**Product**
A two-finger soft gripper, driven by a stepper motor, for small teaching and hobby robot arms.

**Who needs it and why**
Schools and hobbyists want to pick up eggs, fruit and small bottles without crushing them. Users program the arm themselves, so wrong commands are normal.

**Volume**
- 200 a year

**What it must do**
- Hold round parts 20 to 80 mm across, up to 0.5 kg, hanging straight down
- Open to at least 110 mm between the fingertips, to allow for poor aim
- Close from fully open in under 5 s
- Keep its grip when the supply is cut
- Find its own zero position; a broken signal lead must read as "stop"
- Survive being driven into either end of its travel
- Let a user change a torn finger with hand tools

**Limits**
- Mass: at most 550 g
- Height above the arm's mounting face: at most 175 mm
- Width at full opening: at most 175 mm
- Depth: at most 55 mm, cables and plugs not counted

**Fits to**
- Arm: pattern of ISO 9409-1-25-4-M4. Four M4 screws from the arm's side on a 25 mm circle, a 16 mm centring boss, and a 4 mm dowel on the same circle, 45° from a screw
- Controller: one stepper channel, 24 V, adjustable up to 2 A a phase; its lead ends in a six-way plug of 2 mm pitch
- Home input: 5 V, three-way connector of 2.5 mm pitch

**Use and surroundings**
- Dry rooms, 10 to 30 °C
- Lessons of up to 4 hours, up to four grips a minute

The designer's answer:

**1. What the grip has to deliver**

- 0.5 kg weighs 4.9 N. I take a friction of 0.75 for a soft, ridged finger.
- With upright faces, two fingers at 10 N hold 2 × 0.75 × 10 = 15 N, three times the weight.
- 10 N per finger is therefore the working load. The ends of the size range need their own check, because small parts bend the fingers less and large ones meet leaning faces.

**2. Screw and linkage, not a direct drive**

- *Motor straight on the finger pivots:* 10 N at about 45 mm on two fingers needs 0.9 N m. That calls for a gearbox, and most gearboxes let go when the power does.
- *Jaws sliding on a left-and-right-hand screw:* each jaw travels 55 mm for a 110 mm opening. On a 1.5 mm pitch at 300 rpm, 7.5 mm/s, that takes 7.3 s, over the 5 s allowed.
- *Chosen:* a screw on the motor's axis draws a carrier down, and two four-bar linkages swing the fingers in. The tips move about three times as far as the carrier.

The price is that the fingers swing and don't stay parallel.

**3. Linkage sizes**

- The carrier's pivots stand 21 mm from the axis and the base's 40 mm. The holders are 25 mm between pivots and the links 20 mm.
- The counted opening limit puts the tips 131 mm apart. They meet after 22.1 mm of carrier travel, and one more millimetre presses them together.
- At the grip point 1 mm of carrier moves each finger 1.7 to 2.0 mm. A thrust of 50 N gives at least 50 / (2 × 2.0) = 12 N per finger before pivot friction, against the 10 N needed.
- Every pivot is a 19.4 mm tongue in a 20 mm fork on an M3 bolt. These wide joints keep the carrier from turning, so it needs no guide rod.

**4. Screw, motor and thrust**

- M10 × 1.5 fits over the motor's 5 mm shaft and leaves 1.5 mm of wall under the thread. M8 would leave 0.7 mm. No separate coupling is needed, which saves height.
- The lead angle is atan(1.5 / (π × 9)) = 3°. Greased steel has a friction angle near 6°, so the grip stays with the power off.
- At a cautious 25% efficiency, 50 N needs 50 × 0.0015 / (2π × 0.25) = 0.05 N m. A 38 mm long NEMA 17 holds 0.4 N m at 1.7 A. At 1 A I count on 0.12 N m running.
- The driver stays at 1 A. This keeps the motor cooler between its plastic plates and limits a stall to 0.24 N m, about 300 N at 30% efficiency, which is the overload case for everything below.
- Gripping pulls the screw off the shaft. Two set screws carry the torque, and retaining compound carries the pull: 230 mm² × 5 MPa = 1150 N.
- The motor's front 625 bearing takes the thrust of a grip. A 300 N stall counts as 150 N against its static rating of 380 N, but is three times the axial load it bears for good, so repeated stalls need a test. The 50 N working load is above the 10 N such motors are rated for in continuous running. A 625 bears a quarter of its static rating, 95 N, along its axis for good, but the motor's maker must still be asked to allow the 50 N; that answer isn't in yet.

**5. Two ends to take a wrong command**

- *Closed:* the carrier lands on two ribs and the switch seat, 13 mm above the motor's face.
- *Open:* a heel on each holder lands on its link at 36° of tilt, 29° before dead centre. The nut then still has 8.6 mm on the screw.
- At a stall each linkage carries 171 N. The heel takes 171 × 10.7 / 4.5 = 407 N, or 7 MPa on 19.4 × 3 mm.
- The upper link bolts see about 550 N, so the link bolts are class 10.9.

**6. Finding zero**

A lever microswitch sits on the fixed base, so no wire crosses a moving joint. An M3 × 28 screw in the carrier presses it just before landing and can be adjusted. The controller reads the normally closed contact, so a broken lead reads as a stop.

**7. Fingers that wrap**

A rigid finger with a soft pad touches a round part on one line. Two thin walls joined by ribs bend round it. Each finger is 71 mm tall with 2 mm walls and five ribs of 1.7 mm, in TPU. Two bolts hold it, and four holes in the holder give it two places 6 mm apart.

**8. Holding the arm and the motor together**

The screws that mount the rear plate also hold the motor's caps together. Clamping all four through plastic would let the motor loosen as the plastic creeps. Two of them therefore bear on aluminium sleeves that reach the motor's rear cap, and the other two clamp the plate.

**Making, at 200 sets a year**

- **Base, rear plate, carrier, links, holders:** printed in PETG. Five moulds aren't justified at 200 to 400 pieces a year, and PLA softens too near the motor's temperature. Base, carrier and links lie so that their main load runs along the layers. Pivot holes are drilled after printing. Base and rear plate are printed solid.
- **Fingers:** moulded in a small aluminium mould, since our printers don't run TPU. This asks for 2° of draft.
- **Lead screw:** turned in 303 stainless, bored and cross-tapped.
- **Nut:** turned in free-cutting steel and zinc-plated, so that stainless doesn't run on stainless.
- **Bought:** motor, switch, three-way plug, M4 inserts, sleeves and fasteners.

**Assembly**

1. Melt the inserts into the rear plate.
2. Fit the plate with M3 × 40 screws in place of the motor's own, one diagonal after the other, so that the motor never opens.
3. Bond the lead screw to the shaft and tighten its set screws, the one on the flat first.
4. Fit the switch to the base, and the base to the motor.
5. Screw the nut into the carrier and fit the stop screw with its nut. Grease the thread and run the carrier on.
6. Bolt the fingers into their holders. Pin the holders to the carrier, then fit the links. Leave the pivots free.
7. With the stop screw backed out, land the carrier; turn the screw down until the switch clicks, then a third of a turn more.

For service, two bolts free a finger without touching the linkage.

**Check against the brief**

| Target | Verdict |
|---|---|
| 0.5 kg, 20 to 80 mm | Not met at 80 mm, and too close at 20 mm. About three times over near 34 mm. At 20 mm I estimate 3.4 N per finger: 2 × 0.75 × 3.4 = 5.1 N against 4.9 N. At 80 mm straight faces lean up to 27°: 20 × (0.75 cos 27° − sin 27°) = 4.3 N, short of 4.9 N, so the full 0.5 kg there depends on the fingers wrapping round the part. To hold twice the weight, before release the fingers must be made stiffer, for 6.6 N each at 20 mm, and their roots set wider apart, with the tips still meeting, so that the faces lean no more than 13° at 80 mm: 10 N each then hold 20 × (0.75 cos 13° − sin 13°) = 10.1 N. They have to be tried at both sizes, and on eggs and ripe fruit, which will forgive less closing |
| Opening 110 mm | Met: 131 mm |
| Closing under 5 s | Met: 22.1 / 7.5 = 2.9 s, and about 2 s more when homing |
| Grip with power off | Met: the thread locks itself, with 3° of lead against about 6° of friction |
| Zero position, broken lead | Met with empty fingers. If the count is lost with a part held, the gripper opens against its heels and counts roughly from there until it next closes empty |
| Driven into the ends | To be tested at 1 A. Not met at the open end if the controller is turned up toward its 2 A: before release the linkage and its open stop must be made to stand a stall at that current |
| Finger change | Met: two bolts, key and spanner |
| Mass 550 g | Met: 470 g estimated, 287 g of it motor |
| Height 175 mm | Met: 157 mm at the highest point of the swing |
| Width 175 mm | Met: 148 mm at the open stop, 158 mm with the fingers in their outer holes |
| Depth 55 mm | Met: 47 mm |
| Arm and controller | Sizes match: four M4 on 25 mm, a 16 mm recess, a 4 mm dowel hole at 45°; a six-way socket of 2 mm pitch and a three-way plug of 2.5 mm. The printed recess and dowel hole are drawn without play, so they must be reamed to fit the arm |
| 4-hour lessons | To be tested over the room's 10 to 30 °C, at four grips a minute: motor temperature at 1 A, thread wear |

**Weak spots**

- Each bolt hole has 0.2 mm of play. Six holes per finger, times 76/25, can give 3.6 mm at a tip.
- An open stall leaves the prints little reserve. The upper link bolt presses on its plates with 550 / (2 × 2.7 × 3) = 34 MPa. At the motor's full 1.7 A the prints could give until the nut leaves the thread, so the 1 A setting is a condition of use. It stays one when the open end stands 2 A, because the motor is made for 1.7 A and sits between plastic plates.
- The stop screw stands about 23 mm above the carrier and limits how deep a part can sit.
- At a stall the carrier closes on the base with about 300 N, across a gap of up to 25 mm that takes a pupil's finger. The model has no guard there yet; it needs one before release.
- The changes needed before release aren't in the model yet: it still has the softer fingers with their roots closer together, and a linkage and open stop that aren't made for a stall at 2 A.

design.py (build123d, millimetres) builds the pieces and their assembly, and ends with product, the parts list, where each made piece names the folder of its shop programs. Its other words: bodies: what moves as one, the first standing still; joins: how the copies of a body hold; joints: a tree, each at 0 in the pose drawn; after: joints that move first; holds_by: the pair that keeps a setting, or hand, or load; stops: copies that meet at the end of a range; loops: pins that close a linkage; couples: gears, screws, belts and cables; followers: pushed along until they touch; cables: drawn only; order: each copy with the way it comes from, and how far; show: about six seconds of the product at work; comes_out: pulls right out; bends: pressed aside as the other moves; yearly: how many are made in a year; spec: the ratings, loads, sizes and flows of such a product; lead: screwed in along its way; drives: what moves each axis; tools: tool points with their payload. Part 1 of 2:

FILE: design.py
"""Two-finger fin-ray gripper: a NEMA 17 stepper draws a carrier along an M10 screw, and two four-bar linkages swing the soft fingers."""
from math import asin, atan2, ceil, copysign, cos, degrees, radians, sin, sqrt, tan

from build123d import *


# ---- Stepper motor, NEMA 17, bought whole
MOTOR_SIDE = 42.3
MOTOR_CORNER = 3.6  # chamfer of the end caps
STACK_CORNER = 5.5  # chamfer of the stator stack
FRONT_CAP_T = 8.5
STACK_T = 20.5
REAR_CAP_T = 9
MOTOR_L = FRONT_CAP_T + STACK_T + REAR_CAP_T
MOTOR_SQUARE = 31  # NEMA 17: four M3 holes
PILOT_D, PILOT_H = 22, 2  # NEMA 17 centring boss
SHAFT_D, SHAFT_L = 5, 23
FLAT_AT, FLAT_L = 2, 20  # the shaft's flat, from the axis and from the end
CAP_ROOM = 19.3  # octagonal room for the coil ends, from the axis
CAP_HOLE_D = 9  # round the shaft
CAP_SUNK_D, CAP_SUNK, CAP_POST_D = 6.2, 2, 7.6  # counterbores for the screws in the rear cap, and the posts behind them
POLES, POLE_TEETH, ROTOR_TEETH = 8, 6, 50  # 1.8 degrees a step
STATOR_BORE, AIR_GAP = 25, 0.1
YOKE_AT, STEM_W, SHOE_R, SHOE_ANGLE = 18.5, 5.6, 14.3, 39
TOOTH_H, TOOTH_GAP = 0.7, 0.85
FORMER_T, FORMER_H = 0.6, 3.6
COIL_FROM, COIL_TO, COIL_BUILD = 14.7, 18.3, 2
ROTOR_HALF_T, ROTOR_GAP = 9.5, 0.5
MAGNET_D, MAGNET_T = 20, 3
SPACER_D, SPACER_T = 8, 2.5
BEARING_D, BEARING_T, BALL_D, BALLS = 16, 5, 3, 7  # 625
BOSS_D, WAVE_T = 19, 0.8  # bearing boss of the caps, and the wave washer's height
ROTOR_Z = -FRONT_CAP_T - STACK_T / 2
BEARING_OFF = ROTOR_GAP / 2 + ROTOR_HALF_T + SPACER_T + BEARING_T / 2  # from the rotor's middle
SOCKET_W, SOCKET_H, SOCKET_FRONT, SOCKET_BACK = 16, 6, -26, -19.4  # JST PH, six ways
SOCKET_WAYS, SOCKET_PITCH = 6, 2
SOCKET_Z = -FRONT_CAP_T - STACK_T - SOCKET_H / 2
BOARD_T, BOARD_BACK = 1, -15.5
PEG_X, PEG_Y, PEG_D = 7, -18, 1.4  # pegs of the rear former that hold the board

# ---- Fasteners
M3_CLEAR, M2_CLEAR = 3.4, 2.2
PIVOT_HOLE = 3.2  # an M3 bolt runs in it
CAP_HEAD = {2: (3.8, 1.5), 3: (5.5, 2.5)}  # ISO 4762: head diameter, key
NUT = {2: (4, 1.6), 3: (5.5, 2.4)}  # ISO 4032: across flats, height
LOCK_NUT_H = 4  # ISO 10511 M3
WASHER_D, WASHER_T = 7, 0.5  # ISO 7089 M3
TRAP_PLAY = 0.3  # of a nut in its pocket
HEAD_ROOM_D = 6.2  # counterbore for an M3 head
PIVOT_BOLT_L, FINGER_BOLT_L = 30, 35
PIVOT_GRIP = 25.4  # between the floors of the pockets for head and lock nut, which is only run up snug
LEAD_IN, EDGE_BREAK = 0.5, 0.3
LAYER = 0.2  # of the prints

# ---- Rear plate
REAR_T = 10
REAR_CORNER = 3.2
TIE_L = 40  # four longer screws replace the motor's own, one diagonal after the other, so that the motor never opens: two clamp the plate, two bear on sleeves
SLEEVE_D, SLEEVE_L = 6, 8  # they stand in the rear cap's counterbores, locate the plate and keep the motor clamped through metal
TIE_WASHER_D, TIE_WASHER_T, TIE_ROOM_D = 9, 0.8, 9.3  # ISO 7093 M3, and its pocket
SLEEVE_PROUD = 0.6  # of each sleeve over its pocket's floor, so that its washer never bears on the plate
SLEEVE_Z = REAR_T + CAP_SUNK - SLEEVE_L
MOUNT_PCD, MOUNT_PILOT_D, MOUNT_PILOT_L = 25, 16, 3  # pattern of ISO 9409-1-25-4-M4, tapped: the arm's bracket or adapter is bolted to it
MOUNT_PIN_D, MOUNT_PIN_ANGLE = 4, 45  # for that pattern's dowel, which sets the jaws' direction
INSERT_HOLE, INSERT_L = 5.6, 8.1  # M4 heat-set insert
FACE_Z = REAR_T + MOTOR_L  # the motor's front face

# ---- Linkage
BASE_PIVOT_X, BASE_PIVOT_H = 40, 10
CARRIER_PIVOT_X = 21
LINK_L = 20
HOLDER_L = 25
TILT = 20.5  # of the holders, open
STOP_TILT = 36  # of the holders when their heels land on the links, 29 degrees before dead centre; the nut stays on the screw while the prints give under a stall
OPEN_TRAVEL = 4.3
TONGUE_W, FORK_GAP = 19.4, 20  # every pivot is a tongue in a fork
EYE_R = 6  # of links and holders
KNUCKLE_R = 5  # of base and carrier
BASE_PIVOT_Z = FACE_Z + BASE_PIVOT_H
KNEE_X = CARRIER_PIVOT_X + HOLDER_L * cos(radians(TILT))
LEAN = degrees(asin((KNEE_X - BASE_PIVOT_X) / LINK_L))
KNEE_Z = BASE_PIVOT_Z + LINK_L * cos(radians(LEAN))
CARRIER_PIVOT_Z = KNEE_Z + HOLDER_L * sin(radians(TILT))
STOP_LEAN = degrees(asin((CARRIER_PIVOT_X + HOLDER_L * cos(radians(STOP_TILT)) - BASE_PIVOT_X) / LINK_L))
STOP_TRAVEL = BASE_PIVOT_Z + LINK_L * cos(radians(STOP_LEAN)) + HOLDER_L * sin(radians(STOP_TILT)) - CARRIER_PIVOT_Z  # of the carrier, up to that stop

# ---- Base
PLATE_T = 5
PLATE_FRONT_X, PLATE_WAIST_X = 18, 26  # where the plate narrows to its arms
LANDING_H = 13  # the tops of both ribs and of the switch's seat: the carrier lands on them, closed
RIB_W, RIB_FROM, RIB_ROUND, RIB_BLEND = 10, 13.7, 3, 2
ARM_CHAMFER = 3
WELL_D = 19.4  # round the screw
PILOT_PLAY = 0.3
MOTOR_SCREW_L, MOTOR_SCREW_SUNK = 8, 0.8  # 3.8 of thread in the motor, 1 short of the tie screws
KEY_GROOVE_D = 2.4  # lets a 1.5 key reach the set screws from the rear
SEAT_W, SEAT_FRONT, SEAT_WALL = 19.4, -19.4, 4.2
SEAT_FLOOR, SEAT_NOTCH_H = 1.6, 11.4  # pocket for the terminals, and the left wall under the lever
LEDGE_W = 2.6  # two ledges between the terminals bear the switch and part its leads

# ---- Home switch, 13 x 6 with a lever, D2F pattern: two holes for M2 screws
SWITCH_L, SWITCH_T, SWITCH_TOP, SWITCH_FOOT, SWITCH_SEAM = 12.8, 5.8, 5, -1.5, 1.3  # heights from its two holes
SWITCH_HOLES, SWITCH_SCREW_L = 6.5, 10
SWITCH_Y, SWITCH_H = -18.5, 7.3
LEVER_X, LEVER_Z, LEVER_L, LEVER_W, LEVER_T = 5.4, 5.3, 12.8, 3.6, 0.3
LEVER_LIFT, LEVER_TRIP, LEVER_SWING = 12.5, 7.5, 10.5  # its slope at rest; how far down it switches, and bottoms
PLUNGER_X, PLUNGER_D = 1.5, 1.6
TERMINAL_PITCH, TERMINAL_L = 5.08, 3.5
SEAT_Y = SWITCH_Y + SWITCH_T / 2
SWITCH_Z = FACE_Z + SWITCH_H
LEAD_D = 1.5
PLUG_W, PLUG_L, PLUG_T, PLUG_PITCH = 8.2, 7.5, 4.2, 2.5  # JST XH, three ways
PLUG_X, PLUG_Y = -9.2, -36.5

# ---- Lead screw and its nut, M10 x 1.5
SCREW_D, SCREW_PITCH, SCREW_L = 10, 1.5, 40
COLLAR_GAP = 1.2  # over the motor's boss: the collar stays clear when the open stop pushes the rotor back onto its wave washer
SCREW_Z = FACE_Z + PILOT_H + COLLAR_GAP
THREAD_ANGLE = 60
SCREW_CREST_D, SCREW_ROOT_D, SCREW_ROOT_W = 9.9, 8.05, 0.25  # M10 6g: the play comes off the screw
NUT_CREST_D, NUT_ROOT_D, NUT_ROOT_W = 8.5, 10.1, 0.2  # M10 6H
COLLAR_D, COLLAR_L = 12, 5  # the foot that takes the set screws
RELIEF_D, RELIEF_W = 7.8, 2.5  # at the thread's end
SCREW_BORE_D = 5.03  # reamed for the motor's shaft and a film of retaining compound
SCREW_BORE_L = FACE_Z + SHAFT_L - SCREW_Z
SCREW_WEB_D, SCREW_WEB_T = 3.5, 3.5  # the shaft's end stops on this web
SCREW_TOP_D = 5.5
SCREW_CHAMFER = 1
SET_SCREW_H, SET_SCREW_L = COLLAR_L / 2, 4
SET_SCREWS = [(0, FLAT_AT), (90, SHAFT_D / 2)]  # angle from the flat, and where the tip bears: one on the flat, one on the round
FLANGE_D, FLANGE_T, FLANGE_SUNK = 25, 3, 1.2
BARREL_D, BARREL_L = 13.2, 11  # at the open stop, 8.6 of it stay on the screw
FLANGE_PCD, FLANGE_SCREWS, FLANGE_SCREW_L = 19, 3, 10

# ---- Carrier
HUB_D, CARRIER_T, CARRIER_PIVOT_H = 34, 8.6, 6.5
HUB_BLEND = 3  # into the arms
NUT_PLAY = 0.4  # on the nut's barrel and flange
FLANGE_TRAP_H = 5  # pockets of the flange's lock nuts
LUG_W, LUG_FRONT = 12, -23.5
STOP_NUT_H, STOP_SLOT_H = 3.6, 2.8  # the nut's slot: its floor and its height
LEVER_ROOM_W, LEVER_ROOM_H = LEVER_W + 1, 1.4  # groove under the lug, so that only the stop screw meets the lever
STOP_SCREW_L, STOP_PITCH, STOP_TIP_D = 28, 0.5, 2.4
# With the carrier landed, the stop screw is turned down until the switch clicks, and a third of a turn more: the lever then ends midway in its overtravel, and never bottoms.
# Turned further down it ends the closing earlier, by the switch alone.
STOP_TIP_H = SWITCH_H + LEVER_Z + LEVER_T / 2 + (LEVER_X + STOP_TIP_D / 2) * tan(radians(LEVER_LIFT - (LEVER_TRIP + LEVER_SWING) / 2))
STOP_SCREW_OUT = LANDING_H - STOP_TIP_H
STOP_HOLE_D = 2.6  # drilled; the stop screw forms its own thread in it, and so stays set
CARRIER_Z = CARRIER_PIVOT_Z - CARRIER_PIVOT_H
CLOSE_TRAVEL = CARRIER_Z - FACE_Z - LANDING_H
PINCH_TRAVEL = 1  # the last of it, after the tips have met: they bend, and press on each other
FLANGE_Z = CARRIER_Z + CARRIER_T - FLANGE_SUNK
SCREW_GROOVE_Z = COLLAR_L + RELIEF_W - SCREW_PITCH  # where the screw's groove starts, at +x
NUT_GROOVE_Z = (SCREW_Z + SCREW_GROOVE_Z + SCREW_PITCH / 2 - FLANGE_Z + BARREL_L) % SCREW_PITCH - BARREL_L - 2 * SCREW_PITCH  # and the nut's, which takes the screw's crest

# ---- Link
LINK_W = 32.4
WEB_T, WEB_CLEAR, WEB_CHAMFER = 4.2, 6, 1.2  # joins the two plates on the outer side, and stops the holder's heel

# ---- Finger holder, from the carrier's pivot: x toward the link, z toward the fingertip
HOLDER_W = 30
HOLDER_SEAT, CHEEK_TOP = 6.5, 16.5
CHEEK_INNER_X, CHEEK_OUTER_X, CHEEK_NECK = -2, 25.7, (-4.2, 6.5)
CHEEK_RELIEF = [(9.2, -EYE_R), (18.8, 6.3), (CHEEK_OUTER_X, 11.6)]  # room for the link
BODY_FROM = 6.2  # room for the carrier's knuckle
HEEL_ANGLE = 90 - STOP_TILT + STOP_LEAN  # from the holder's x down to the link, at the open stop
HOLE_PITCH, HOLE_FIRST_X, HOLE_Z = 6, 2.6, 11.5  # four holes give the finger two places
FINGER_X = HOLE_FIRST_X + HOLE_PITCH

# ---- Finger, from the middle of its root
ROOT_L, ROOT_H = 27.4, CHEEK_TOP - HOLDER_SEAT
FINGER_H, TIP_R, TIP_W = 71, 1.5, 11
WALL_T = 2
RIBS, RIB_FIRST, RIB_PITCH, RIB_T = 5, 20.2, 10, 1.7
RIB_CRANK, RIB_WAVE = 0.2, 0.4  # each rib is a flat S: share of its span and height of each end
RIDGES, RIDGE_FIRST, RIDGE_PITCH, RIDGE_R, RIDGE_H = 12, 12, 5, 2, 0.4
WINDOW_R = 0.5  # corners of the rooms between the ribs
APEX_Z = 74  # where the sides of the last room would meet: its walls thin toward the tip
ROOT_CORE_D = 5  # between the two bolts
DRAFT = 2  # the printers take no TPU, so the finger is moulded; walls and ribs thin toward its sides
SHUT_OFF_Y = -2  # the cores of the ejector half reach past the middle to here, so that the finger stays on them
TIP_Z = FINGER_H - TIP_R
FINGER_SLOPE = atan2(ROOT_L / 2, TIP_Z) - asin(TIP_R / sqrt((ROOT_L / 2) ** 2 + TIP_Z**2))

BOTTOM = (Align.CENTER, Align.CENTER, Align.MIN)
TOP = (Align.CENTER, Align.CENTER, Align.MAX)
MOTOR_HOLES = [(x * MOTOR_SQUARE / 2, y * MOTOR_SQUARE / 2) for x in (-1, 1) for y in (-1, 1)]
SLEEVE_HOLES, CLAMP_HOLES = MOTOR_HOLES[::3], MOTOR_HOLES[1:3]  # the two diagonals
FLANGE_ANGLES = [90 + 360 * k / FLANGE_SCREWS for k in range(FLANGE_SCREWS)]
SOCKET_PINS = [(k - (SOCKET_WAYS - 1) / 2) * SOCKET_PITCH for k in range(SOCKET_WAYS)]
HOLDER_HOLES = [(HOLE_FIRST_X + k * HOLE_PITCH, HOLE_Z) for k in range(4)]


def side_plane(y):
    """A sketch plane across the pivot bolts at y: its x is the piece's x, its y the piece's z, and it faces -y."""
    return Plane.XZ.offset(-y)


def motor_outline(corner):
    with BuildSketch() as outline:
        Rectangle(MOTOR_SIDE, MOTOR_SIDE)
        chamfer(outline.vertices(), corner)
    return outline.sketch


def nut_trap(d):
    """A hexagon with a corner along the sketch's y."""
    with BuildSketch() as trap:
        RegularPolygon((NUT[d][0] + TRAP_PLAY) / 2, 6, major_radius=False, rotation=90)
    return trap.sketch


def pivot_bore(width):
    """The hole of a cross bolt, along y, with a lead-in at each face."""
    radius, half = PIVOT_HOLE / 2, width / 2
    with BuildPart(mode=Mode.PRIVATE) as bore:
        with BuildSketch():
            Polygon((0, -half), (radius + EDGE_BREAK, -half), (radius, EDGE_BREAK - half), (radius, half - EDGE_BREAK), (radius + EDGE_BREAK, half), (0, half), align=None)
        revolve(axis=Axis.Y)
    return bore.part


def pivot_pockets(width):
    """Hexagon pockets in both faces of a fork, for the lock nut and the bolt's head."""
    with BuildPart(mode=Mode.PRIVATE) as pockets:
        with BuildSketch(side_plane(-PIVOT_GRIP / 2)):
            add(nut_trap(3))
        extrude(amount=(width - PIVOT_GRIP) / 2 - EDGE_BREAK)
        extrude(pockets.faces().sort_by(Axis.Y)[0], amount=EDGE_BREAK, taper=-45)
        mirror(about=Plane.XZ)
    return pockets.part


def roofed_pocket(outline, depth):
    """A pocket on the printer's bed round an M3 hole. Its roof closes in two steps, one way and then the other, so that it needs no support."""
    with BuildPart(mode=Mode.PRIVATE) as pocket:
        extrude(outline, amount=depth)
        for layers, span in ((1, 2 * HEAD_ROOM_D), (2, M3_CLEAR)):
            with BuildSketch():
                add(outline)
                Rectangle(M3_CLEAR, span, mode=Mode.INTERSECT)
            extrude(amount=depth + layers * LAYER)
    return pocket.part


def lead_in(d):
    """The chamfer at the mouth of a hole that runs up from z = 0."""
    with BuildPart(mode=Mode.PRIVATE) as mouth:
        Cone(d / 2 + EDGE_BREAK, d / 2, EDGE_BREAK, align=BOTTOM)
    return mouth.part


# ======== Made pieces


def make_rear_plate():
    with BuildPart() as plate:
        extrude(motor_outline(REAR_CORNER), amount=REAR_T)
        # The two tie screws that clamp the plate, with pockets for their washers and heads
        with Locations(*CLAMP_HOLES):
            Cylinder(M3_CLEAR / 2, REAR_T, align=BOTTOM, mode=Mode.SUBTRACT)
            Cylinder(TIE_ROOM_D / 2, SLEEVE_Z, align=BOTTOM, mode=Mode.SUBTRACT)
        # Sleeves of the other two, in deeper pockets
        with Locations(*SLEEVE_HOLES):
            Cylinder(SLEEVE_D / 2, REAR_T, align=BOTTOM, mode=Mode.SUBTRACT)
            Cylinder(TIE_ROOM_D / 2, SLEEVE_Z + SLEEVE_PROUD, align=BOTTOM, mode=Mode.SUBTRACT)
        with Locations(*[(x, y, SLEEVE_Z + SLEEVE_PROUD) for x, y in SLEEVE_HOLES]):
            add(lead_in(SLEEVE_D), mode=Mode.SUBTRACT)
        # Mounting face: centring recess, inserts and dowel
        Cylinder(MOUNT_PILOT_D / 2, MOUNT_PILOT_L, align=BOTTOM, mode=Mode.SUBTRACT)
        add(lead_in(MOUNT_PILOT_D), mode=Mode.SUBTRACT)
        with PolarLocations(MOUNT_PCD / 2, 4):
            Cylinder(INSERT_HOLE / 2, REAR_T, align=BOTTOM, mode=Mode.SUBTRACT)
            add(lead_in(INSERT_HOLE), mode=Mode.SUBTRACT)
        with PolarLocations(MOUNT_PCD / 2, 1, MOUNT_PIN_ANGLE):
            Cylinder(MOUNT_PIN_D / 2, REAR_T, align=BOTTOM, mode=Mode.SUBTRACT)
            add(lead_in(MOUNT_PIN_D), mode=Mode.SUBTRACT)
    return plate.part


def make_base():
    half = [(PLATE_FRONT_X, MOTOR_SIDE / 2), (PLATE_WAIST_X, TONGUE_W / 2), (BASE_PIVOT_X, TONGUE_W / 2)]
    right = [(x, -y) for x, y in half] + half[::-1]
    with BuildPart() as base:
        # Motor plate with its two arms
        with BuildSketch():
            Polygon(*right, *[(-x, -y) for x, y in right], align=None)
        extrude(amount=PLATE_T)
        # A rounded rib on each arm, blended into the plate
        with BuildSketch(Plane.YZ.offset(RIB_FROM)) as rib:
            Rectangle(TONGUE_W, PLATE_T, align=(Align.CENTER, Align.MIN))
            Rectangle(RIB_W, LANDING_H, align=(Align.CENTER, Align.MIN))
            fillet(rib.vertices().group_by(Axis.Y)[1].sort_by(Axis.X)[1:3], RIB_BLEND)
            fillet(rib.vertices().group_by(Axis.Y)[-1], RIB_ROUND)
        mirror(extrude(amount=BASE_PIVOT_X - RIB_FROM), about=Plane.YZ)
        # Knuckles for the links
        with BuildSketch(Plane.XZ) as knuckles:
            with Locations((BASE_PIVOT_X, BASE_PIVOT_H / 2)):
                Rectangle(2 * KNUCKLE_R, BASE_PIVOT_H)
            chamfer(knuckles.vertices().group_by(Axis.X)[-1].sort_by(Axis.Y)[0], ARM_CHAMFER)
            with Locations((BASE_PIVOT_X, BASE_PIVOT_H)):
                Circle(KNUCKLE_R)
            mirror(about=Plane.YZ)
        extrude(amount=TONGUE_W / 2, both=True)
        with Locations((-BASE_PIVOT_X, 0, BASE_PIVOT_H), (BASE_PIVOT_X, 0, BASE_PIVOT_H)):
            add(pivot_bore(TONGUE_W), mode=Mode.SUBTRACT)
        # Seat of the home switch, with two nut traps behind it
        with Locations((0, (SEAT_FRONT + SEAT_Y + SEAT_WALL) / 2)):
            Box(SEAT_W, SEAT_Y + SEAT_WALL - SEAT_FRONT, LANDING_H, align=BOTTOM)
        with Locations((0, SEAT_Y, SEAT_FLOOR)):
            Box(SWITCH_L + 0.6, MOTOR_SIDE, LANDING_H, align=(Align.CENTER, Align.MAX, Align.MIN), mode=Mode.SUBTRACT)
        with Locations((0, SEAT_Y, SEAT_NOTCH_H)):
            Box(SEAT_W, MOTOR_SIDE, LANDING_H, align=(Align.MAX, Align.MAX, Align.MIN), mode=Mode.SUBTRACT)
        with Locations(*[(side * TERMINAL_PITCH / 2, SEAT_Y) for side in (-1, 1)]):
            Box(LEDGE_W, SEAT_Y - SEAT_FRONT, SWITCH_H + SWITCH_FOOT, align=(Align.CENTER, Align.MAX, Align.MIN))
        screws = [(x * SWITCH_HOLES / 2, SWITCH_H) for x in (-1, 1)]
        with BuildSketch(side_plane(SEAT_Y + SEAT_WALL)):
            with Locations(*screws):
                Circle(M2_CLEAR / 2)
        extrude(amount=SEAT_WALL, mode=Mode.SUBTRACT)
        with BuildSketch(side_plane(SEAT_Y + SEAT_WALL)):
            with Locations(*screws):
                add(nut_trap(2))
        extrude(amount=NUT[2][1], mode=Mode.SUBTRACT)
        # NEMA 17 face: the seat of the pilot narrows at 45 degrees to the well round the screw
        seat = (PILOT_D + PILOT_PLAY) / 2
        with BuildSketch(Plane.XZ):
            Polygon((0, 0), (seat + LEAD_IN, 0), (seat, LEAD_IN), (seat, PILOT_H + 0.2), (WELL_D / 2, PILOT_H + 0.2 + seat - WELL_D / 2), (WELL_D / 2, PLATE_T), (0, PLATE_T), align=None)
        revolve(axis=Axis.Z, mode=Mode.SUBTRACT)
        with Locations(*MOTOR_HOLES):
            Cylinder(M3_CLEAR / 2, PLATE_T, align=BOTTOM, mode=Mode.SUBTRACT)
            with Locations((0, 0, PLATE_T)):
                Cylinder(HEAD_ROOM_D / 2, MOTOR_SCREW_SUNK, align=TOP, mode=Mode.SUBTRACT)
        # Way for the key of the set screws
        with Locations(Location((0, 0, SCREW_Z + SET_SCREW_H - FACE_Z), (-90, 0, 0))):
            Cylinder(KEY_GROOVE_D / 2, MOTOR_SIDE, align=BOTTOM, mode=Mode.SUBTRACT)
    return base.part


def make_carrier():
    trap = NUT[3][0] + TRAP_PLAY
    bore = (BARREL_D + NUT_PLAY) / 2
    with BuildPart() as carrier:
        with BuildSketch() as hub:
            Circle(HUB_D / 2)
            Rectangle(2 * CARRIER_PIVOT_X, TONGUE_W)
            fillet(hub.vertices().filter_by_position(Axis.X, -HUB_D / 2, HUB_D / 2), HUB_BLEND)
        extrude(amount=CARRIER_T)
        # Two arms; each knuckle runs down to the underside at 45 degrees
        slant = KNUCKLE_R * sqrt(0.5)
        with BuildSketch(Plane.XZ):
            Polygon((0, 0), (CARRIER_PIVOT_X + 2 * slant - CARRIER_PIVOT_H, 0), (CARRIER_PIVOT_X + slant, CARRIER_PIVOT_H - slant), (CARRIER_PIVOT_X, CARRIER_T), (0, CARRIER_T), align=None)
            with Locations((CARRIER_PIVOT_X, CARRIER_PIVOT_H)):
                Circle(KNUCKLE_R)
            mirror(about=Plane.YZ)
        extrude(amount=TONGUE_W / 2, both=True)
        knuckles = carrier.edges().filter_by(GeomType.CIRCLE).filter_by(lambda edge: abs(edge.radius - KNUCKLE_R) < 0.01)
        chamfer(knuckles, LEAD_IN)
        with Locations((-CARRIER_PIVOT_X, 0, CARRIER_PIVOT_H), (CARRIER_PIVOT_X, 0, CARRIER_PIVOT_H)):
            add(pivot_bore(TONGUE_W), mode=Mode.SUBTRACT)
        # Lug of the stop screw, with the slot for its nut
        Box(LUG_W, -LUG_FRONT, CARRIER_T, align=(Align.CENTER, Align.MAX, Align.MIN))
        with BuildSketch(Plane.XY.offset(STOP_NUT_H)):
            with Locations((0, SWITCH_Y)):
                add(nut_trap(3))
                Rectangle(trap, LUG_W, align=(Align.CENTER, Align.MAX))
        extrude(amount=STOP_SLOT_H, mode=Mode.SUBTRACT)
        with Locations((0, SWITCH_Y, STOP_NUT_H + STOP_SLOT_H)):
            for layers, span in ((1, trap), (2, STOP_HOLE_D + LAYER)):  # the slot's roof closes round the hole in two steps
                Box(span, STOP_HOLE_D + LAYER, layers * LAYER, align=BOTTOM, mode=Mode.SUBTRACT)
        with Locations((0, SWITCH_Y)):
            Cylinder(STOP_HOLE_D / 2, CARRIER_T, align=BOTTOM, mode=Mode.SUBTRACT)
            Box(LUG_W, LEVER_ROOM_W, LEVER_ROOM_H, align=BOTTOM, mode=Mode.SUBTRACT)
        # Bore and recess of the flanged nut
        floor = CARRIER_T - FLANGE_SUNK
        rim = (FLANGE_D + NUT_PLAY) / 2
        with BuildSketch(Plane.XZ):
            Polygon((0, 0), (bore, 0), (bore, floor - EDGE_BREAK), (bore + EDGE_BREAK, floor), (rim, floor), (rim, CARRIER_T), (0, CARRIER_T), align=None)
        revolve(axis=Axis.Z, mode=Mode.SUBTRACT)
        # Flange screws; their nut traps open into the bore
        with PolarLocations(FLANGE_PCD / 2, FLANGE_SCREWS, FLANGE_ANGLES[0]):
            Cylinder(M3_CLEAR / 2, CARRIER_T, align=BOTTOM, mode=Mode.SUBTRACT)
            add(roofed_pocket(nut_trap(3), FLANGE_TRAP_H), mode=Mode.SUBTRACT)
            Box(trap, trap * tan(radians(30)), FLANGE_TRAP_H, align=(Align.MAX, Align.CENTER, Align.MIN), mode=Mode.SUBTRACT)
    return carrier.part


def make_link():
    """Two plates and a web in one piece. It is printed on its outer side, so the eyes run out to that side at 45 degrees."""
    slant, corner = EYE_R * sqrt(0.5), EYE_R * tan(radians(22.5))
    with BuildPart() as link:
        with BuildSketch(Plane.XZ):
            SlotCenterPoint((LINK_L / 2, 0), (LINK_L, 0), 2 * EYE_R)
            Polygon((-slant, -slant), (-corner, -EYE_R), (LINK_L + corner, -EYE_R), (LINK_L + slant, -slant), align=None)
        extrude(amount=LINK_W / 2, both=True)
        # The fork at each end, with lead-ins
        with BuildSketch(Plane.YZ.offset(-EYE_R)):
            Rectangle(FORK_GAP, 2 * EYE_R)
            Polygon((-FORK_GAP / 2, EYE_R - LEAD_IN), (FORK_GAP / 2, EYE_R - LEAD_IN), (FORK_GAP / 2 + LEAD_IN, EYE_R), (-FORK_GAP / 2 - LEAD_IN, EYE_R), align=None)
        extrude(amount=LINK_L + 2 * EYE_R, mode=Mode.SUBTRACT)
        # The web; its inner edges are chamfered to clear the tongues
        with BuildSketch(Plane.XZ) as web:
            with Locations((LINK_L / 2, -EYE_R)):
                Rectangle(LINK_L - 2 * WEB_CLEAR, WEB_T, align=(Align.CENTER, Align.MIN))
            chamfer(web.vertices().group_by(Axis.Y)[-1], WEB_CHAMFER)
        extrude(amount=FORK_GAP / 2, both=True)
        # The two eyes
        with Locations((0, 0), (LINK_L, 0)):
            add(pivot_bore(PIVOT_GRIP), mode=Mode.SUBTRACT)
            add(pivot_pockets(LINK_W), mode=Mode.SUBTRACT)
    return link.part


def make_holder():
    slant, corner = EYE_R * sqrt(0.5), EYE_R * tan(radians(22.5))
    along, across = cos(radians(HEEL_ANGLE)), sin(radians(HEEL_ANGLE))
    heel_x, heel_z = HOLDER_L + WEB_CLEAR * along + EYE_R * across, EYE_R * along - WEB_CLEAR * across
    heel = [(heel_x - (heel_z + EYE_R) * across / along, -EYE_R), (heel_x, heel_z), (heel_x, HOLDER_L + 2 * slant - heel_x)]
    with BuildPart() as holder:
        # Two cheeks, round the carrier's arm and the finger's root
        with BuildSketch(Plane.XZ) as cheek:
            Polygon((-slant, -slant), (-corner, -EYE_R), *CHEEK_RELIEF, (CHEEK_OUTER_X, CHEEK_TOP), (CHEEK_INNER_X, CHEEK_TOP), CHEEK_NECK, (-slant, slant), align=None)
            fillet(cheek.vertices().group_by(Axis.Y)[-1], 1)
            Circle(EYE_R)
        extrude(amount=HOLDER_W / 2, both=True)
        with BuildSketch(Plane.YZ):
            half = [(FORK_GAP / 2, -EYE_R), (FORK_GAP / 2, CHEEK_TOP - LEAD_IN), (FORK_GAP / 2 + LEAD_IN, CHEEK_TOP)]
            Polygon(*half, *[(-y, z) for y, z in half[::-1]], align=None)
        extrude(amount=2 * HOLDER_L, both=True, mode=Mode.SUBTRACT)
        # The body between them: the finger stands on it, and its end is the tongue that the link holds. The heel's underside lands flat on the link's web
        with BuildSketch(Plane.XZ):
            Polygon((BODY_FROM, -EYE_R), *heel, (HOLDER_L + 2 * slant - HOLDER_SEAT, HOLDER_SEAT), (BODY_FROM, HOLDER_SEAT), align=None)
        extrude(amount=TONGUE_W / 2, both=True)
        with BuildSketch(Plane.XZ):
            Polygon((BODY_FROM, -EYE_R), *CHEEK_RELIEF[:2], (CHEEK_RELIEF[1][0], HOLDER_SEAT), (BODY_FROM, HOLDER_SEAT), align=None)
        extrude(amount=FORK_GAP / 2, both=True)
        # Two pivots, and the row of holes for the finger
        add(pivot_bore(PIVOT_GRIP), mode=Mode.SUBTRACT)
        add(pivot_pockets(HOLDER_W), mode=Mode.SUBTRACT)
        with Locations((HOLDER_L, 0)):
            add(pivot_bore(TONGUE_W), mode=Mode.SUBTRACT)
        with Locations(*[(x, 0, z) for x, z in HOLDER_HOLES]):
            add(pivot_bore(HOLDER_W), mode=Mode.SUBTRACT)
    return holder.part


def finger_half(z, inset=0):
    """Half the finger's thickness at height z, measured inset inside its faces."""
    return ROOT_L / 2 - z * tan(FINGER_SLOPE) - inset / cos(FINGER_SLOPE)


def rib_line(z):
    """One face of the rib at height z, from the gripping wall to the back. The last rib is too short for its S."""
    span = finger_half(z, WALL_T)
    if span < WALL_T:
        return [(-span, z), (span, z)]
    low, high, knee = z - RIB_WAVE, z + RIB_WAVE, span * (1 - 2 * RIB_CRANK)
    wave = RIB_WAVE * span / finger_half(RIB_FIRST, WALL_T)
    return [(-finger_half(low, WALL_T), low), (-knee, z + wave / 2), (knee, z - wave / 2), (finger_half(high, WALL_T), high)]


def finger_outline(depth):
    """The finger's section at that depth before its parting plane, where the draft has drawn it in. The gripping face, at -x, is ridged."""
    inset = depth * tan(radians(DRAFT))
    touch = TIP_Z + (TIP_R - inset) * sin(FINGER_SLOPE)
    ridges = [RIDGE_FIRST + k * RIDGE_PITCH - inset * sin(FINGER_SLOPE) for k in range(RIDGES)]
    chord = sqrt(2 * RIDGE_R * RIDGE_H - RIDGE_H**2) * cos(FINGER_SLOPE)

    def face(z):
        return -finger_half(z, inset), z

    def back(z):
        return finger_half(z, inset), z

    with BuildSketch(side_plane(-depth)) as outline:
        with BuildLine():
            Polyline(face(ridges[0] - chord), face(inset), back(inset), back(touch))
            ThreePointArc(back(touch), (0, FINGER_H - inset), face(touch))
            for z, above in zip(ridges, [z - chord for z in ridges[1:]] + [touch]):
                RadiusArc(face(z - chord), face(z + chord), RIDGE_R)
                Line(face(z + chord), face(above))
        make_face()
    return outline.sketch


def finger_blank():
    """The finger without its rooms, parted on its middle plane; it narrows from the root to the tip."""
    with BuildPart(mode=Mode.PRIVATE) as blank:
        loft([finger_outline(0), finger_outline(FORK_GAP / 2)], ruled=True)
        with BuildSketch(Plane.YZ):
            Polygon((-FORK_GAP / 2, ROOT_H), (-TIP_W / 2, FINGER_H), (-TIP_W / 2, FINGER_H + 1), (-FORK_GAP, FINGER_H + 1), (-FORK_GAP, ROOT_H), align=None)
        extrude(amount=ROOT_L, both=True, mode=Mode.SUBTRACT)
        mirror(about=Plane.XZ)
    return blank.part


def finger_windows():
    """The rooms between the ribs and the one in the root, where they are narrowest."""
    ribs = [RIB_FIRST + k * RIB_PITCH for k in range(RIBS)]
    floors = [[(-finger_half(ROOT_H, WALL_T), ROOT_H), (finger_half(ROOT_H, WALL_T), ROOT_H)]] + [rib_line(z + RIB_T / 2) for z in ribs]
    roofs = [rib_line(z - RIB_T / 2) for z in ribs] + [[(0, APEX_Z)]]
    with BuildSketch(side_plane(SHUT_OFF_Y)) as windows:
        for floor, roof in zip(floors, roofs):
            Polygon(*floor, *roof[::-1], align=None)
        fillet(windows.vertices().filter_by(lambda corner: abs(corner.X) > finger_half(corner.Y, WALL_T) - 0.01), WINDOW_R)
        with Locations((0, HOLE_Z - HOLDER_SEAT)):
            Circle(ROOT_CORE_D / 2)
    return windows.sketch


def finger_rooms(way):
    """The rooms, widening toward the finger's +y side (way = 1) or its -y side (-1). The two bolt holes are drawn right through from +y."""
    with BuildPart(mode=Mode.PRIVATE) as rooms:
        for window in finger_windows().faces():
            extrude(window, amount=FORK_GAP / 2 - way * SHUT_OFF_Y, dir=(0, way, 0), taper=-DRAFT)
        if way > 0:
            with Locations(*[Location((side * HOLE_PITCH, 0, HOLE_Z - HOLDER_SEAT), (90, 0, 0)) for side in (-1, 1)]):
                Cylinder(PIVOT_HOLE / 2, FORK_GAP)
    return rooms.part


def make_finger():
    """TPU 95A: two walls that meet at the tip, tied by ribs."""
    with BuildPart() as finger:
        add(finger_blank())
        for way in (1, -1):
            add(finger_rooms(way), mode=Mode.SUBTRACT)
    return finger.part


def thread_groove(root_d, root_w, mouth_d):
    """One right-handed turn of a thread's groove, from z = 0 at +x."""
    mouth_w = root_w + abs(mouth_d - root_d) * tan(radians(THREAD_ANGLE / 2))
    with BuildPart(mode=Mode.PRIVATE) as groove:
        with BuildLine() as path:
            Helix(SCREW_PITCH, SCREW_PITCH, root_d / 2)
        with BuildSketch(Plane.XZ):
            Polygon((root_d / 2, -root_w / 2), (mouth_d / 2, -mouth_w / 2), (mouth_d / 2, mouth_w / 2), (root_d / 2, root_w / 2), align=None)
        sweep(path=path.line, is_frenet=True)
    return groove.part


def make_lead_screw():
    groove = thread_groove(SCREW_ROOT_D, SCREW_ROOT_W, SCREW_CREST_D + 0.15)
    with BuildPart() as screw:
        Cylinder(SCREW_CREST_D / 2, SCREW_L, align=BOTTOM)
        chamfer(screw.edges().filter_by(GeomType.CIRCLE).sort_by(Axis.Z)[-1], SCREW_CHAMFER)
        # Thread and its relief
        for turn in range(ceil((SCREW_L - SCREW_GROOVE_Z) / SCREW_PITCH) + 1):
            with Locations((0, 0, SCREW_GROOVE_Z + turn * SCREW_PITCH)):
                add(groove, mode=Mode.SUBTRACT)
        with Locations((0, 0, COLLAR_L + RELIEF_W / 2)):
            add(make_ring(2 * SCREW_D, RELIEF_D, RELIEF_W), mode=Mode.SUBTRACT)
        # Collar
        with BuildSketch(Plane.XZ) as collar:
            Rectangle(COLLAR_D / 2, COLLAR_L, align=Align.MIN)
            chamfer(collar.vertices().group_by(Axis.X)[-1], EDGE_BREAK)
        revolve(axis=Axis.Z)
        # Bore for the motor's shaft, the web that it stops on, and the hollow top
        Cylinder(SCREW_BORE_D / 2, SCREW_BORE_L, align=BOTTOM, mode=Mode.SUBTRACT)
        add(lead_in(SCREW_BORE_D), mode=Mode.SUBTRACT)
        Cylinder(SCREW_WEB_D / 2, SCREW_L, align=BOTTOM, mode=Mode.SUBTRACT)
        with Locations((0, 0, SCREW_L)):
            Cylinder(SCREW_TOP_D / 2, SCREW_L - SCREW_BORE_L - SCREW_WEB_T, align=TOP, mode=Mode.SUBTRACT)
        # M3 for the two set screws
        with Locations(*[Rot(0, 0, angle) * Location((0, 0, SET_SCREW_H), (-90, 0, 0)) for angle, _ in SET_SCREWS]):
            Cylinder(1.5, SCREW_D, align=BOTTOM, mode=Mode.SUBTRACT)
    return screw.part


def make_flanged_nut():
    groove = thread_groove(NUT_ROOT_D, NUT_ROOT_W, NUT_CREST_D - 0.2)
    with BuildPart() as nut:
        Cylinder(FLANGE_D / 2, FLANGE_T, align=BOTTOM)
        Cylinder(BARREL_D / 2, BARREL_L, align=TOP)
        rims = nut.edges().filter_by(GeomType.CIRCLE).sort_by(Axis.Z)
        chamfer([rims[0], rims[-1]], EDGE_BREAK)
        Hole(NUT_CREST_D / 2)
        chamfer(nut.edges().filter_by(GeomType.CIRCLE).group_by(SortBy.RADIUS)[0], SCREW_CHAMFER)
        for turn in range(ceil((FLANGE_T - NUT_GROOVE_Z) / SCREW_PITCH) + 1):
            with Locations((0, 0, NUT_GROOVE_Z + turn * SCREW_PITCH)):
                add(groove, mode=Mode.SUBTRACT)
        with PolarLocations(FLANGE_PCD / 2, FLANGE_SCREWS, FLANGE_ANGLES[0]):
            Cylinder(M3_CLEAR / 2, FLANGE_T, align=BOTTOM, mode=Mode.SUBTRACT)
    return nut.part


# ======== The stepper, one bought unit; its origin is the middle of its front face


def make_front_cap():
    seat = ROTOR_Z + BEARING_OFF + BEARING_T / 2
    with BuildPart() as cap:
        extrude(motor_outline(MOTOR_CORNER), amount=-FRONT_CAP_T)
        Cylinder(PILOT_D / 2, PILOT_H, align=BOTTOM)
        chamfer(cap.edges().sort_by(Axis.Z)[-1], 0.3)
        with BuildSketch(Plane.XY.offset(-FRONT_CAP_T)):
            RegularPolygon(CAP_ROOM, POLES, major_radius=False, rotation=180 / POLES)
        extrude(amount=FORMER_H + 1, mode=Mode.SUBTRACT)
        with Locations((0, 0, seat)):
            Cylinder(BOSS_D / 2, BEARING_T, align=TOP)
            Cylinder(BEARING_D / 2, BEARING_T, align=TOP, mode=Mode.SUBTRACT)
        with Locations((0, 0, PILOT_H)):
            Hole(CAP_HOLE_D / 2)
        with Locations(*MOTOR_HOLES):
            Hole(1.5)
    return cap.part


def make_rear_cap():
    seat = ROTOR_Z - BEARING_OFF - BEARING_T / 2 - WAVE_T
    floor = SOCKET_Z - SOCKET_H / 2 - BOARD_T
    with BuildPart() as cap:
        extrude(motor_outline(MOTOR_CORNER).moved(Pos(0, 0, -MOTOR_L)), amount=REAR_CAP_T)
        with BuildSketch(Plane.XY.offset(floor)):
            RegularPolygon(CAP_ROOM, POLES, major_radius=False, rotation=180 / POLES)
            Rectangle(SOCKET_W + 0.6, MOTOR_SIDE, align=(Align.CENTER, Align.MAX))
        extrude(amount=REAR_CAP_T, mode=Mode.SUBTRACT)
        # Ledge under the socket
        with Locations((0, 0, -MOTOR_L)):
            Box(SOCKET_W, -SOCKET_FRONT, floor + MOTOR_L, align=(Align.CENTER, Align.MAX, Align.MIN))
        with Locations((0, 0, seat)):
            Cylinder(BOSS_D / 2, BEARING_T + WAVE_T, align=BOTTOM)
            Cylinder(BEARING_D / 2, BEARING_T + WAVE_T, align=BOTTOM, mode=Mode.SUBTRACT)
            Hole(CAP_HOLE_D / 2)
        with Locations(*[(x, y, -MOTOR_L) for x, y in MOTOR_HOLES]):
            Cylinder(CAP_POST_D / 2, 2 * CAP_SUNK, align=BOTTOM)
            Cylinder(CAP_SUNK_D / 2, CAP_SUNK, align=BOTTOM, mode=Mode.SUBTRACT)
            Cylinder(PIVOT_HOLE / 2, REAR_CAP_T, align=BOTTOM, mode=Mode.SUBTRACT)
    return cap.part


def pole_shoes(inner, outer):
    """The eight arcs that face the rotor."""
    with BuildSketch() as shoes:
        Circle(outer)
        Circle(inner, mode=Mode.SUBTRACT)
        with PolarLocations(inner, POLES, 180 / POLES):
            Rectangle(2 * (outer - inner) + 1, STATOR_BORE / 2 * radians(360 / POLES - SHOE_ANGLE), mode=Mode.SUBTRACT)
    return shoes.sketch


def make_stator():
    pitch = 360 / ROTOR_TEETH
    with BuildPart() as stator:
        with BuildSketch() as lamination:
            add(motor_outline(STACK_CORNER))
            fillet(lamination.vertices(), 4)
            RegularPolygon(YOKE_AT, POLES, major_radius=False, rotation=180 / POLES, mode=Mode.SUBTRACT)
            add(pole_shoes(STATOR_BORE / 2, SHOE_R))
            with PolarLocations((SHOE_R + YOKE_AT) / 2, POLES):
                Rectangle(YOKE_AT - SHOE_R + 1, STEM_W)
            for gap in range(POLE_TEETH - 1):
                with PolarLocations(STATOR_BORE / 2, POLES, (gap + 1 - POLE_TEETH / 2) * pitch):
                    Rectangle(2 * TOOTH_H, TOOTH_GAP, mode=Mode.SUBTRACT)
            with Locations(*MOTOR_HOLES):
                Circle(PIVOT_HOLE / 2, mode=Mode.SUBTRACT)
        extrude(amount=STACK_T / 2, both=True)
    return stator.part


def make_coil_former(pegs=False):
    """It stands on one end of the stack, at z = 0. The rear one has pegs for the socket's board."""
    with BuildPart() as former:
        with BuildSketch():
            RegularPolygon(YOKE_AT + FORMER_T, POLES, major_radius=False, rotation=180 / POLES)
            RegularPolygon(YOKE_AT, POLES, major_radius=False, rotation=180 / POLES, mode=Mode.SUBTRACT)
            add(pole_shoes(SHOE_R - 2 * FORMER_T, SHOE_R))
        extrude(amount=FORMER_H)
        with PolarLocations((SHOE_R + YOKE_AT) / 2, POLES):
            Box(YOKE_AT - SHOE_R + 1, STEM_W, FORMER_T, align=BOTTOM)
        if pegs:
            with Locations((-PEG_X, PEG_Y), (PEG_X, PEG_Y)):
                Cylinder(PEG_D / 2, SOCKET_H + BOARD_T, align=BOTTOM)
    return former.part


def make_coil():
    with BuildPart() as coil:
        with BuildSketch(Plane.YZ.offset(COIL_FROM)):
            RectangleRounded(STEM_W + 2 * COIL_BUILD, STACK_T + 2 * (FORMER_T + COIL_BUILD), COIL_BUILD)
            Rectangle(STEM_W, STACK_T + 2 * FORMER_T, mode=Mode.SUBTRACT)
        extrude(amount=COIL_TO - COIL_FROM)
    return coil.part


def make_rotor_half():
    """The magnet's recess opens toward -z; z = 0 is the rotor's middle."""
    radius = STATOR_BORE / 2 - AIR_GAP
    with BuildPart() as half:
        with BuildSketch(Plane.XY.offset(ROTOR_GAP / 2)):
            Circle(radius)
            Circle(SHAFT_D / 2, mode=Mode.SUBTRACT)
            with PolarLocations(radius, ROTOR_TEETH):
                Rectangle(2 * TOOTH_H, TOOTH_GAP, mode=Mode.SUBTRACT)
        extrude(amount=ROTOR_HALF_T)
        Cylinder(MAGNET_D / 2, MAGNET_T, mode=Mode.SUBTRACT)
    return half.part


def make_ring(outer, inner, thickness):
    with BuildPart() as ring:
        Cylinder(outer / 2, thickness)
        Cylinder(inner / 2, thickness, mode=Mode.SUBTRACT)
    return ring.part


def make_motor_shaft():
    with BuildPart() as shaft:
        with Locations((0, 0, SHAFT_L)):
            Cylinder(SHAFT_D / 2, SHAFT_L - ROTOR_Z + BEARING_OFF + BEARING_T / 2, align=TOP)
        chamfer(shaft.edges().filter_by(GeomType.CIRCLE), 0.3)
        with Locations((0, FLAT_AT, SHAFT_L)):
            Box(SHAFT_D, SHAFT_D, FLAT_L, align=(Align.CENTER, Align.MIN, Align.MAX), mode=Mode.SUBTRACT)
    return shaft.part


def make_bearing_inner():
    with BuildPart() as ring:
        add(make_ring(8.4, SHAFT_D, BEARING_T))
        Torus((BEARING_D + SHAFT_D) / 4, BALL_D / 2 + 0.02, mode=Mode.SUBTRACT)
    return ring.part


def make_bearing_outer():
    """With its two shields."""
    with BuildPart() as ring:
        add(make_ring(BEARING_D, 12.6, BEARING_T))
        with Locations((0, 0, 0.4 - BEARING_T / 2), (0, 0, BEARING_T / 2 - 0.4)):
            add(make_ring(13, 8.5, 0.3))
        Torus((BEARING_D + SHAFT_D) / 4, BALL_D / 2 + 0.02, mode=Mode.SUBTRACT)
    return ring.part


def make_bearing_balls():
    """In their cage."""
    circle = (BEARING_D + SHAFT_D) / 2
    with BuildPart() as balls:
        add(make_ring(circle + 1.2, circle - 1.2, 0.5))
        with PolarLocations(circle / 2, BALLS):
            Sphere(BALL_D / 2)
    return balls.part


def make_socket_board():
    with BuildPart() as board:
        with BuildSketch(Plane.XY.offset(SOCKET_Z - SOCKET_H / 2)):
            half = [(SOCKET_W / 2, SOCKET_FRONT), (SOCKET_W / 2, -CAP_ROOM + 0.4), (SOCKET_W / 2 + CAP_ROOM + BOARD_BACK - 0.4, BOARD_BACK)]
            Polygon(*half, *[(-x, y) for x, y in half[::-1]], align=None)
            with Locations((-PEG_X, PEG_Y), (PEG_X, PEG_Y)):
                Circle(PEG_D / 2, mode=Mode.SUBTRACT)
        extrude(amount=-BOARD_T)
    return board.part


def make_socket():
    with BuildPart() as socket:
        with Locations((0, SOCKET_FRONT, SOCKET_Z)):
            Box(SOCKET_W, SOCKET_BACK - SOCKET_FRONT, SOCKET_H, align=(Align.CENTER, Align.MIN, Align.CENTER))
        with BuildSketch(side_plane(SOCKET_FRONT)):
            with Locations((0, SOCKET_Z)):
                Rectangle(SOCKET_W - 2, SOCKET_H - 2.4)
                Rectangle(SOCKET_W - 7, SOCKET_H, align=(Align.CENTER, Align.MIN))  # key of the plug
        extrude(amount=SOCKET_FRONT - SOCKET_BACK + 2, mode=Mode.SUBTRACT)
    return socket.part


def make_socket_pins():
    with BuildPart() as pins:
        with Locations(*[(x, SOCKET_BACK - 2, SOCKET_Z) for x in SOCKET_PINS]):
            Box(0.5, 3.6, 0.5, align=(Align.CENTER, Align.MAX, Align.CENTER))
    return pins.part


# ======== The home switch, one bought unit; its origin lies midway between its two holes


def make_switch_cover():
    with BuildPart() as cover:
        with Locations((0, 0, SWITCH_SEAM)):
            Box(SWITCH_L, SWITCH_T, SWITCH_TOP - SWITCH_SEAM, align=BOTTOM)
        chamfer(cover.edges().filter_by(Axis.Y).group_by(Axis.Z)[-1], 0.3)
        with Locations((PLUNGER_X, 0, SWITCH_TOP)):
            Box(PLUNGER_D + 1, PLUNGER_D + 0.1, 2.8, align=TOP, mode=Mode.SUBTRACT)
        with Locations(Location((LEVER_X, 0, LEVER_Z), (90, 0, 0))):
            Cylinder(0.65, LEVER_W + 0.2, mode=Mode.SUBTRACT)
    return cover.part


def make_switch_body():
    with BuildPart() as body:
        with Locations((0, 0, SWITCH_FOOT)):
            Box(SWITCH_L, SWITCH_T, SWITCH_SEAM - SWITCH_FOOT, align=BOTTOM)
        with BuildSketch(Plane.XZ):
            with GridLocations(SWITCH_HOLES, 0, 2, 1):
                Circle(1.05)
        extrude(amount=SWITCH_T, both=True, mode=Mode.SUBTRACT)
    return body.part


def make_switch_lever():
    under = LEVER_Z + (LEVER_X - PLUNGER_X) * tan(radians(LEVER_LIFT)) - 0.1
    with BuildPart() as lever:
        with BuildSketch(Plane.XZ):
            with Locations((LEVER_X, LEVER_Z)):
                Circle(0.6)
                Rectangle(LEVER_L, LEVER_T, rotation=-LEVER_LIFT, align=(Align.MAX, Align.CENTER))
        extrude(amount=LEVER_W / 2, both=True)
        with Locations((PLUNGER_X, 0, under)):
            Cylinder(PLUNGER_D / 2, under - SWITCH_TOP + 1, align=TOP)  # the plunger follows the lever
    return lever.part


def make_switch_terminals():
    with BuildPart() as terminals:
        with Locations(*[(k * TERMINAL_PITCH, 0, SWITCH_FOOT) for k in (-1, 0, 1)]):
            Box(0.5, 1.2, TERMINAL_L, align=TOP)
    return terminals.part


def make_switch_plug():
    """Its mouth is at z = 0; the leads come in at the top."""
    with BuildPart() as plug:
        Box(PLUG_W, PLUG_T, PLUG_L, align=BOTTOM)
        with Locations((0, 0, PLUG_L)):
            Box(PLUG_W + 1.6, PLUG_T, 1, align=TOP)
        with Locations(*[(side * PLUG_PITCH, -PLUG_T / 2, PLUG_L) for side in (-1, 1)]):
            Box(0.8, 1.6, PLUG_L - 1.5, align=TOP)  # keys
        with GridLocations(PLUG_PITCH, 0, 3, 1):
            Box(1, 1, 4, align=BOTTOM, mode=Mode.SUBTRACT)
    return plug.part


# ======== Standard parts


def make_cap_screw(d, length):
    head, key = CAP_HEAD[d]
    with BuildPart() as screw:
        Cylinder(head / 2, d, align=BOTTOM)
        Cylinder(d / 2, length, align=TOP)
        rims = screw.edges().filter_by(GeomType.CIRCLE).sort_by(Axis.Z)
        chamfer([rims[0], rims[-1]], d / 10)
        with BuildSketch(Plane.XY.offset(d)):
            RegularPolygon(key / 2, 6, major_radius=False)
        extrude(amount=-0.55 * d, mode=Mode.SUBTRACT)
    return screw.part


def make_set_screw():
    with BuildPart() as screw:
        Cylinder(1.5, SET_SCREW_L, align=TOP)
        chamfer(screw.edges().filter_by(GeomType.CIRCLE).sort_by(Axis.Z)[0], 0.35)
        with BuildSketch():
            RegularPolygon(0.75, 6, major_radius=False)
        extrude(amount=-1.2, mode=Mode.SUBTRACT)
    return screw.part

def make_nut(d, locking=False):
    flats, height = NUT[d]
    edge = height / 7
    with BuildPart() as nut:
        with BuildSketch():
            RegularPolygon(flats / 2, 6, major_radius=False)
        extrude(amount=height)
        with BuildSketch(Plane.XZ):
            Polygon((0, 0), (0.49 * flats, 0), (0.6 * flats, edge), (0.6 * flats, height - edge), (0.49 * flats, height), (0, height), align=None)
        revolve(axis=Axis.Z, mode=Mode.INTERSECT)
        if locking:
            with Locations((0, 0, height)):
                Cylinder(flats / 2 - 0.15, LOCK_NUT_H - height, align=BOTTOM)
            fillet(nut.edges().sort_by(Axis.Z)[-1], 0.6)
        Cylinder(d / 2, 2 * LOCK_NUT_H, mode=Mode.SUBTRACT)
    return nut.part


def make_washer(outer, thickness):
    with BuildPart() as washer:
        Cylinder(outer / 2, thickness, align=BOTTOM)
        Hole(PIVOT_HOLE / 2)
    return washer.part


def make_sleeve():
    with BuildPart() as sleeve:
        Cylinder(SLEEVE_D / 2, SLEEVE_L, align=BOTTOM)
        chamfer(sleeve.edges().filter_by(GeomType.CIRCLE), 0.2)
        Hole(PIVOT_HOLE / 2)
    return sleeve.part


def make_insert():
    with BuildPart() as insert:
        Cylinder(INSERT_HOLE / 2, INSERT_L, align=TOP)
        Hole(2)
    return insert.part


# ======== Places


def facing(x, y, z, way, lean=0):
    """For a fastener along y: its z points to the rear (way = 1) or to the front (-1), and a corner of its hexagon leans from the upright toward +x."""
    return Location((x, y, z), (0, lean, 0)) * Rot(-90 * way, 0, 90)


def on_holder(side, x, z):
    """A point of the left (-1) or right (1) holder, as x and z of the product."""
    tilt = radians(TILT)
    return side * (CARRIER_PIVOT_X + x * cos(tilt) + z * sin(tilt)), CARRIER_PIVOT_Z - x * sin(tilt) + z * cos(tilt)


SIDES = (-1, 1)  # copy 1 is the left one
MOTOR_AT = Pos(0, 0, FACE_Z)
ROTOR_AT = Pos(0, 0, FACE_Z + ROTOR_Z)
SWITCH_AT = Pos(0, SWITCH_Y, SWITCH_Z)
ROTOR_ENDS = [ROTOR_AT * Rot(0, turn, 0) for turn in (0, 180)]  # front, rear
HOLDERS_AT = [Rot(0, 0, turn) * Location((CARRIER_PIVOT_X, 0, CARRIER_PIVOT_Z), (0, TILT, 0)) for turn in (180, 0)]
LINKS_AT = [Location((-KNEE_X, 0, KNEE_Z), (0, 90 - LEAN, 0)), Location((BASE_PIVOT_X, 0, BASE_PIVOT_Z), (0, LEAN - 90, 0))]
FLANGE_AT = [Rot(0, 0, angle) * Pos(FLANGE_PCD / 2, 0, 0) for angle in FLANGE_ANGLES]
HOLDER_PIVOTS = [(side * CARRIER_PIVOT_X, CARRIER_PIVOT_Z) for side in SIDES]
LINK_PIVOTS = [(side * x, z) for side in SIDES for x, z in ((BASE_PIVOT_X, BASE_PIVOT_Z), (KNEE_X, KNEE_Z))]
FINGER_BOLTS = [on_holder(side, *hole) for side in SIDES for hole in HOLDER_HOLES[::2]]

if __name__ == "__main__":
    former, coil, rotor_half = make_coil_former(), make_coil(), make_rotor_half()
    spacer = make_ring(SPACER_D, SHAFT_D, SPACER_T)
    inner, outer, balls = make_bearing_inner(), make_bearing_outer(), make_bearing_balls()
    link, holder, finger = make_link(), make_holder(), make_finger()
    pivot_bolt, finger_bolt = make_cap_screw(3, PIVOT_BOLT_L), make_cap_screw(3, FINGER_BOLT_L)
    lock_nut, washer, insert = make_nut(3, locking=True), make_washer(WASHER_D, WASHER_T), make_insert()
    sleeve, tie_washer = make_sleeve(), make_washer(TIE_WASHER_D, TIE_WASHER_T)
    tie_screw, motor_screw = make_cap_screw(3, TIE_L), make_cap_screw(3, MOTOR_SCREW_L)
    flange_screw, set_screw = make_cap_screw(3, FLANGE_SCREW_L), make_set_screw()
    switch_screw, switch_nut = make_cap_screw(2, SWITCH_SCREW_L), make_nut(2)
    assembly = Compound(children=[
        Pos(0, 0, 0) * make_rear_plate(),  # Rear plate-1
        *[place * Rot(180, 0, 0) * insert for place in PolarLocations(MOUNT_PCD / 2, 4)],  # Mount insert
        *[Pos(x, y, SLEEVE_Z) * sleeve for x, y in SLEEVE_HOLES],  # Tie sleeve
        *[Pos(x, y, SLEEVE_Z - TIE_WASHER_T) * tie_washer for x, y in MOTOR_HOLES],  # Tie washer
        *[Location((x, y, SLEEVE_Z - TIE_WASHER_T), (180, 0, 0)) * tie_screw for x, y in MOTOR_HOLES],  # Tie screw
        MOTOR_AT * make_front_cap(),  # Motor front cap-1
        MOTOR_AT * make_rear_cap(),  # Motor rear cap-1
        ROTOR_AT * make_stator(),  # Motor stator-1
        ROTOR_ENDS[0] * Pos(0, 0, STACK_T / 2) * former,  # Motor front former-1
        ROTOR_ENDS[1] * Pos(0, 0, STACK_T / 2) * make_coil_former(pegs=True),  # Motor rear former-1
        *[ROTOR_AT * Rot(0, 0, 360 * k / POLES) * coil for k in range(POLES)],  # Motor coil
        MOTOR_AT * make_socket_board(),  # Motor socket board-1
        MOTOR_AT * make_socket(),  # Motor socket-1
        MOTOR_AT * make_socket_pins(),  # Motor socket pins-1
        MOTOR_AT * make_motor_shaft(),  # Motor shaft-1
        *[end * Rot(0, 0, k * 180 / ROTOR_TEETH) * rotor_half for k, end in enumerate(ROTOR_ENDS)],  # Motor rotor half
        ROTOR_AT * make_ring(MAGNET_D, SHAFT_D, MAGNET_T),  # Motor magnet-1
        *[end * Pos(0, 0, BEARING_OFF - (BEARING_T + SPACER_T) / 2) * spacer for end in ROTOR_ENDS],  # Motor spacer
        *[end * Pos(0, 0, BEARING_OFF) * inner for end in ROTOR_ENDS],  # Motor bearing inner ring
        *[end * Pos(0, 0, BEARING_OFF) * outer for end in ROTOR_ENDS],  # Motor bearing outer ring
        *[end * Pos(0, 0, BEARING_OFF) * balls for end in ROTOR_ENDS],  # Motor bearing balls
        ROTOR_ENDS[1] * Pos(0, 0, BEARING_OFF + (BEARING_T + WAVE_T) / 2) * make_ring(15.6, 12.8, WAVE_T),  # Motor wave washer-1
        Pos(0, 0, SCREW_Z) * make_lead_screw(),  # Lead screw-1
        *[Rot(0, 0, angle) * facing(0, tip + SET_SCREW_L, SCREW_Z + SET_SCREW_H, 1) * set_screw for angle, tip in SET_SCREWS],  # Set screw
        MOTOR_AT * make_base(),  # Base-1
        *[Pos(x, y, FACE_Z + PLATE_T - MOTOR_SCREW_SUNK) * motor_screw for x, y in MOTOR_HOLES],  # Motor screw
        SWITCH_AT * make_switch_cover(),  # Switch cover-1
        SWITCH_AT * make_switch_body(),  # Switch body-1
        SWITCH_AT * make_switch_terminals(),  # Switch terminals-1
        SWITCH_AT * make_switch_lever(),  # Switch lever-1
        *[facing(side * SWITCH_HOLES / 2, SEAT_Y - SWITCH_T, SWITCH_Z, -1) * switch_screw for side in SIDES],  # Switch screw
        *[facing(side * SWITCH_HOLES / 2, SEAT_Y + SEAT_WALL, SWITCH_Z, -1) * switch_nut for side in SIDES],  # Switch nut
        Pos(PLUG_X, PLUG_Y, 0) * make_switch_plug(),  # Switch plug-1
        Pos(0, 0, CARRIER_Z) * make_carrier(),  # Carrier-1
        Pos(0, 0, FLANGE_Z) * make_flanged_nut(),  # Flanged nut-1
        *[place * Pos(0, 0, FLANGE_Z + FLANGE_T) * flange_screw for place in FLANGE_AT],  # Flange screw
        *[place * Location((0, 0, CARRIER_Z + FLANGE_TRAP_H), (180, 0, 90)) * lock_nut for place in FLANGE_AT],  # Trapped nut
        Location((0, SWITCH_Y, CARRIER_Z + STOP_NUT_H), (0, 0, 90)) * make_nut(3),  # Stop nut-1
        Pos(0, SWITCH_Y, CARRIER_Z - STOP_SCREW_OUT + STOP_SCREW_L) * make_cap_screw(3, STOP_SCREW_L),  # Stop screw-1
        *[place * link for place in LINKS_AT],  # Link
        *[place * holder for place in HOLDERS_AT],  # Finger holder
        *[place * Pos(FINGER_X, 0, HOLDER_SEAT) * finger for place in HOLDERS_AT],  # Finger
        *[facing(x, PIVOT_GRIP / 2, z, 1) * pivot_bolt for x, z in HOLDER_PIVOTS],  # Holder bolt
        *[facing(x, -PIVOT_GRIP / 2, z, -1, copysign(TILT, x)) * lock_nut for x, z in HOLDER_PIVOTS],  # Holder nut
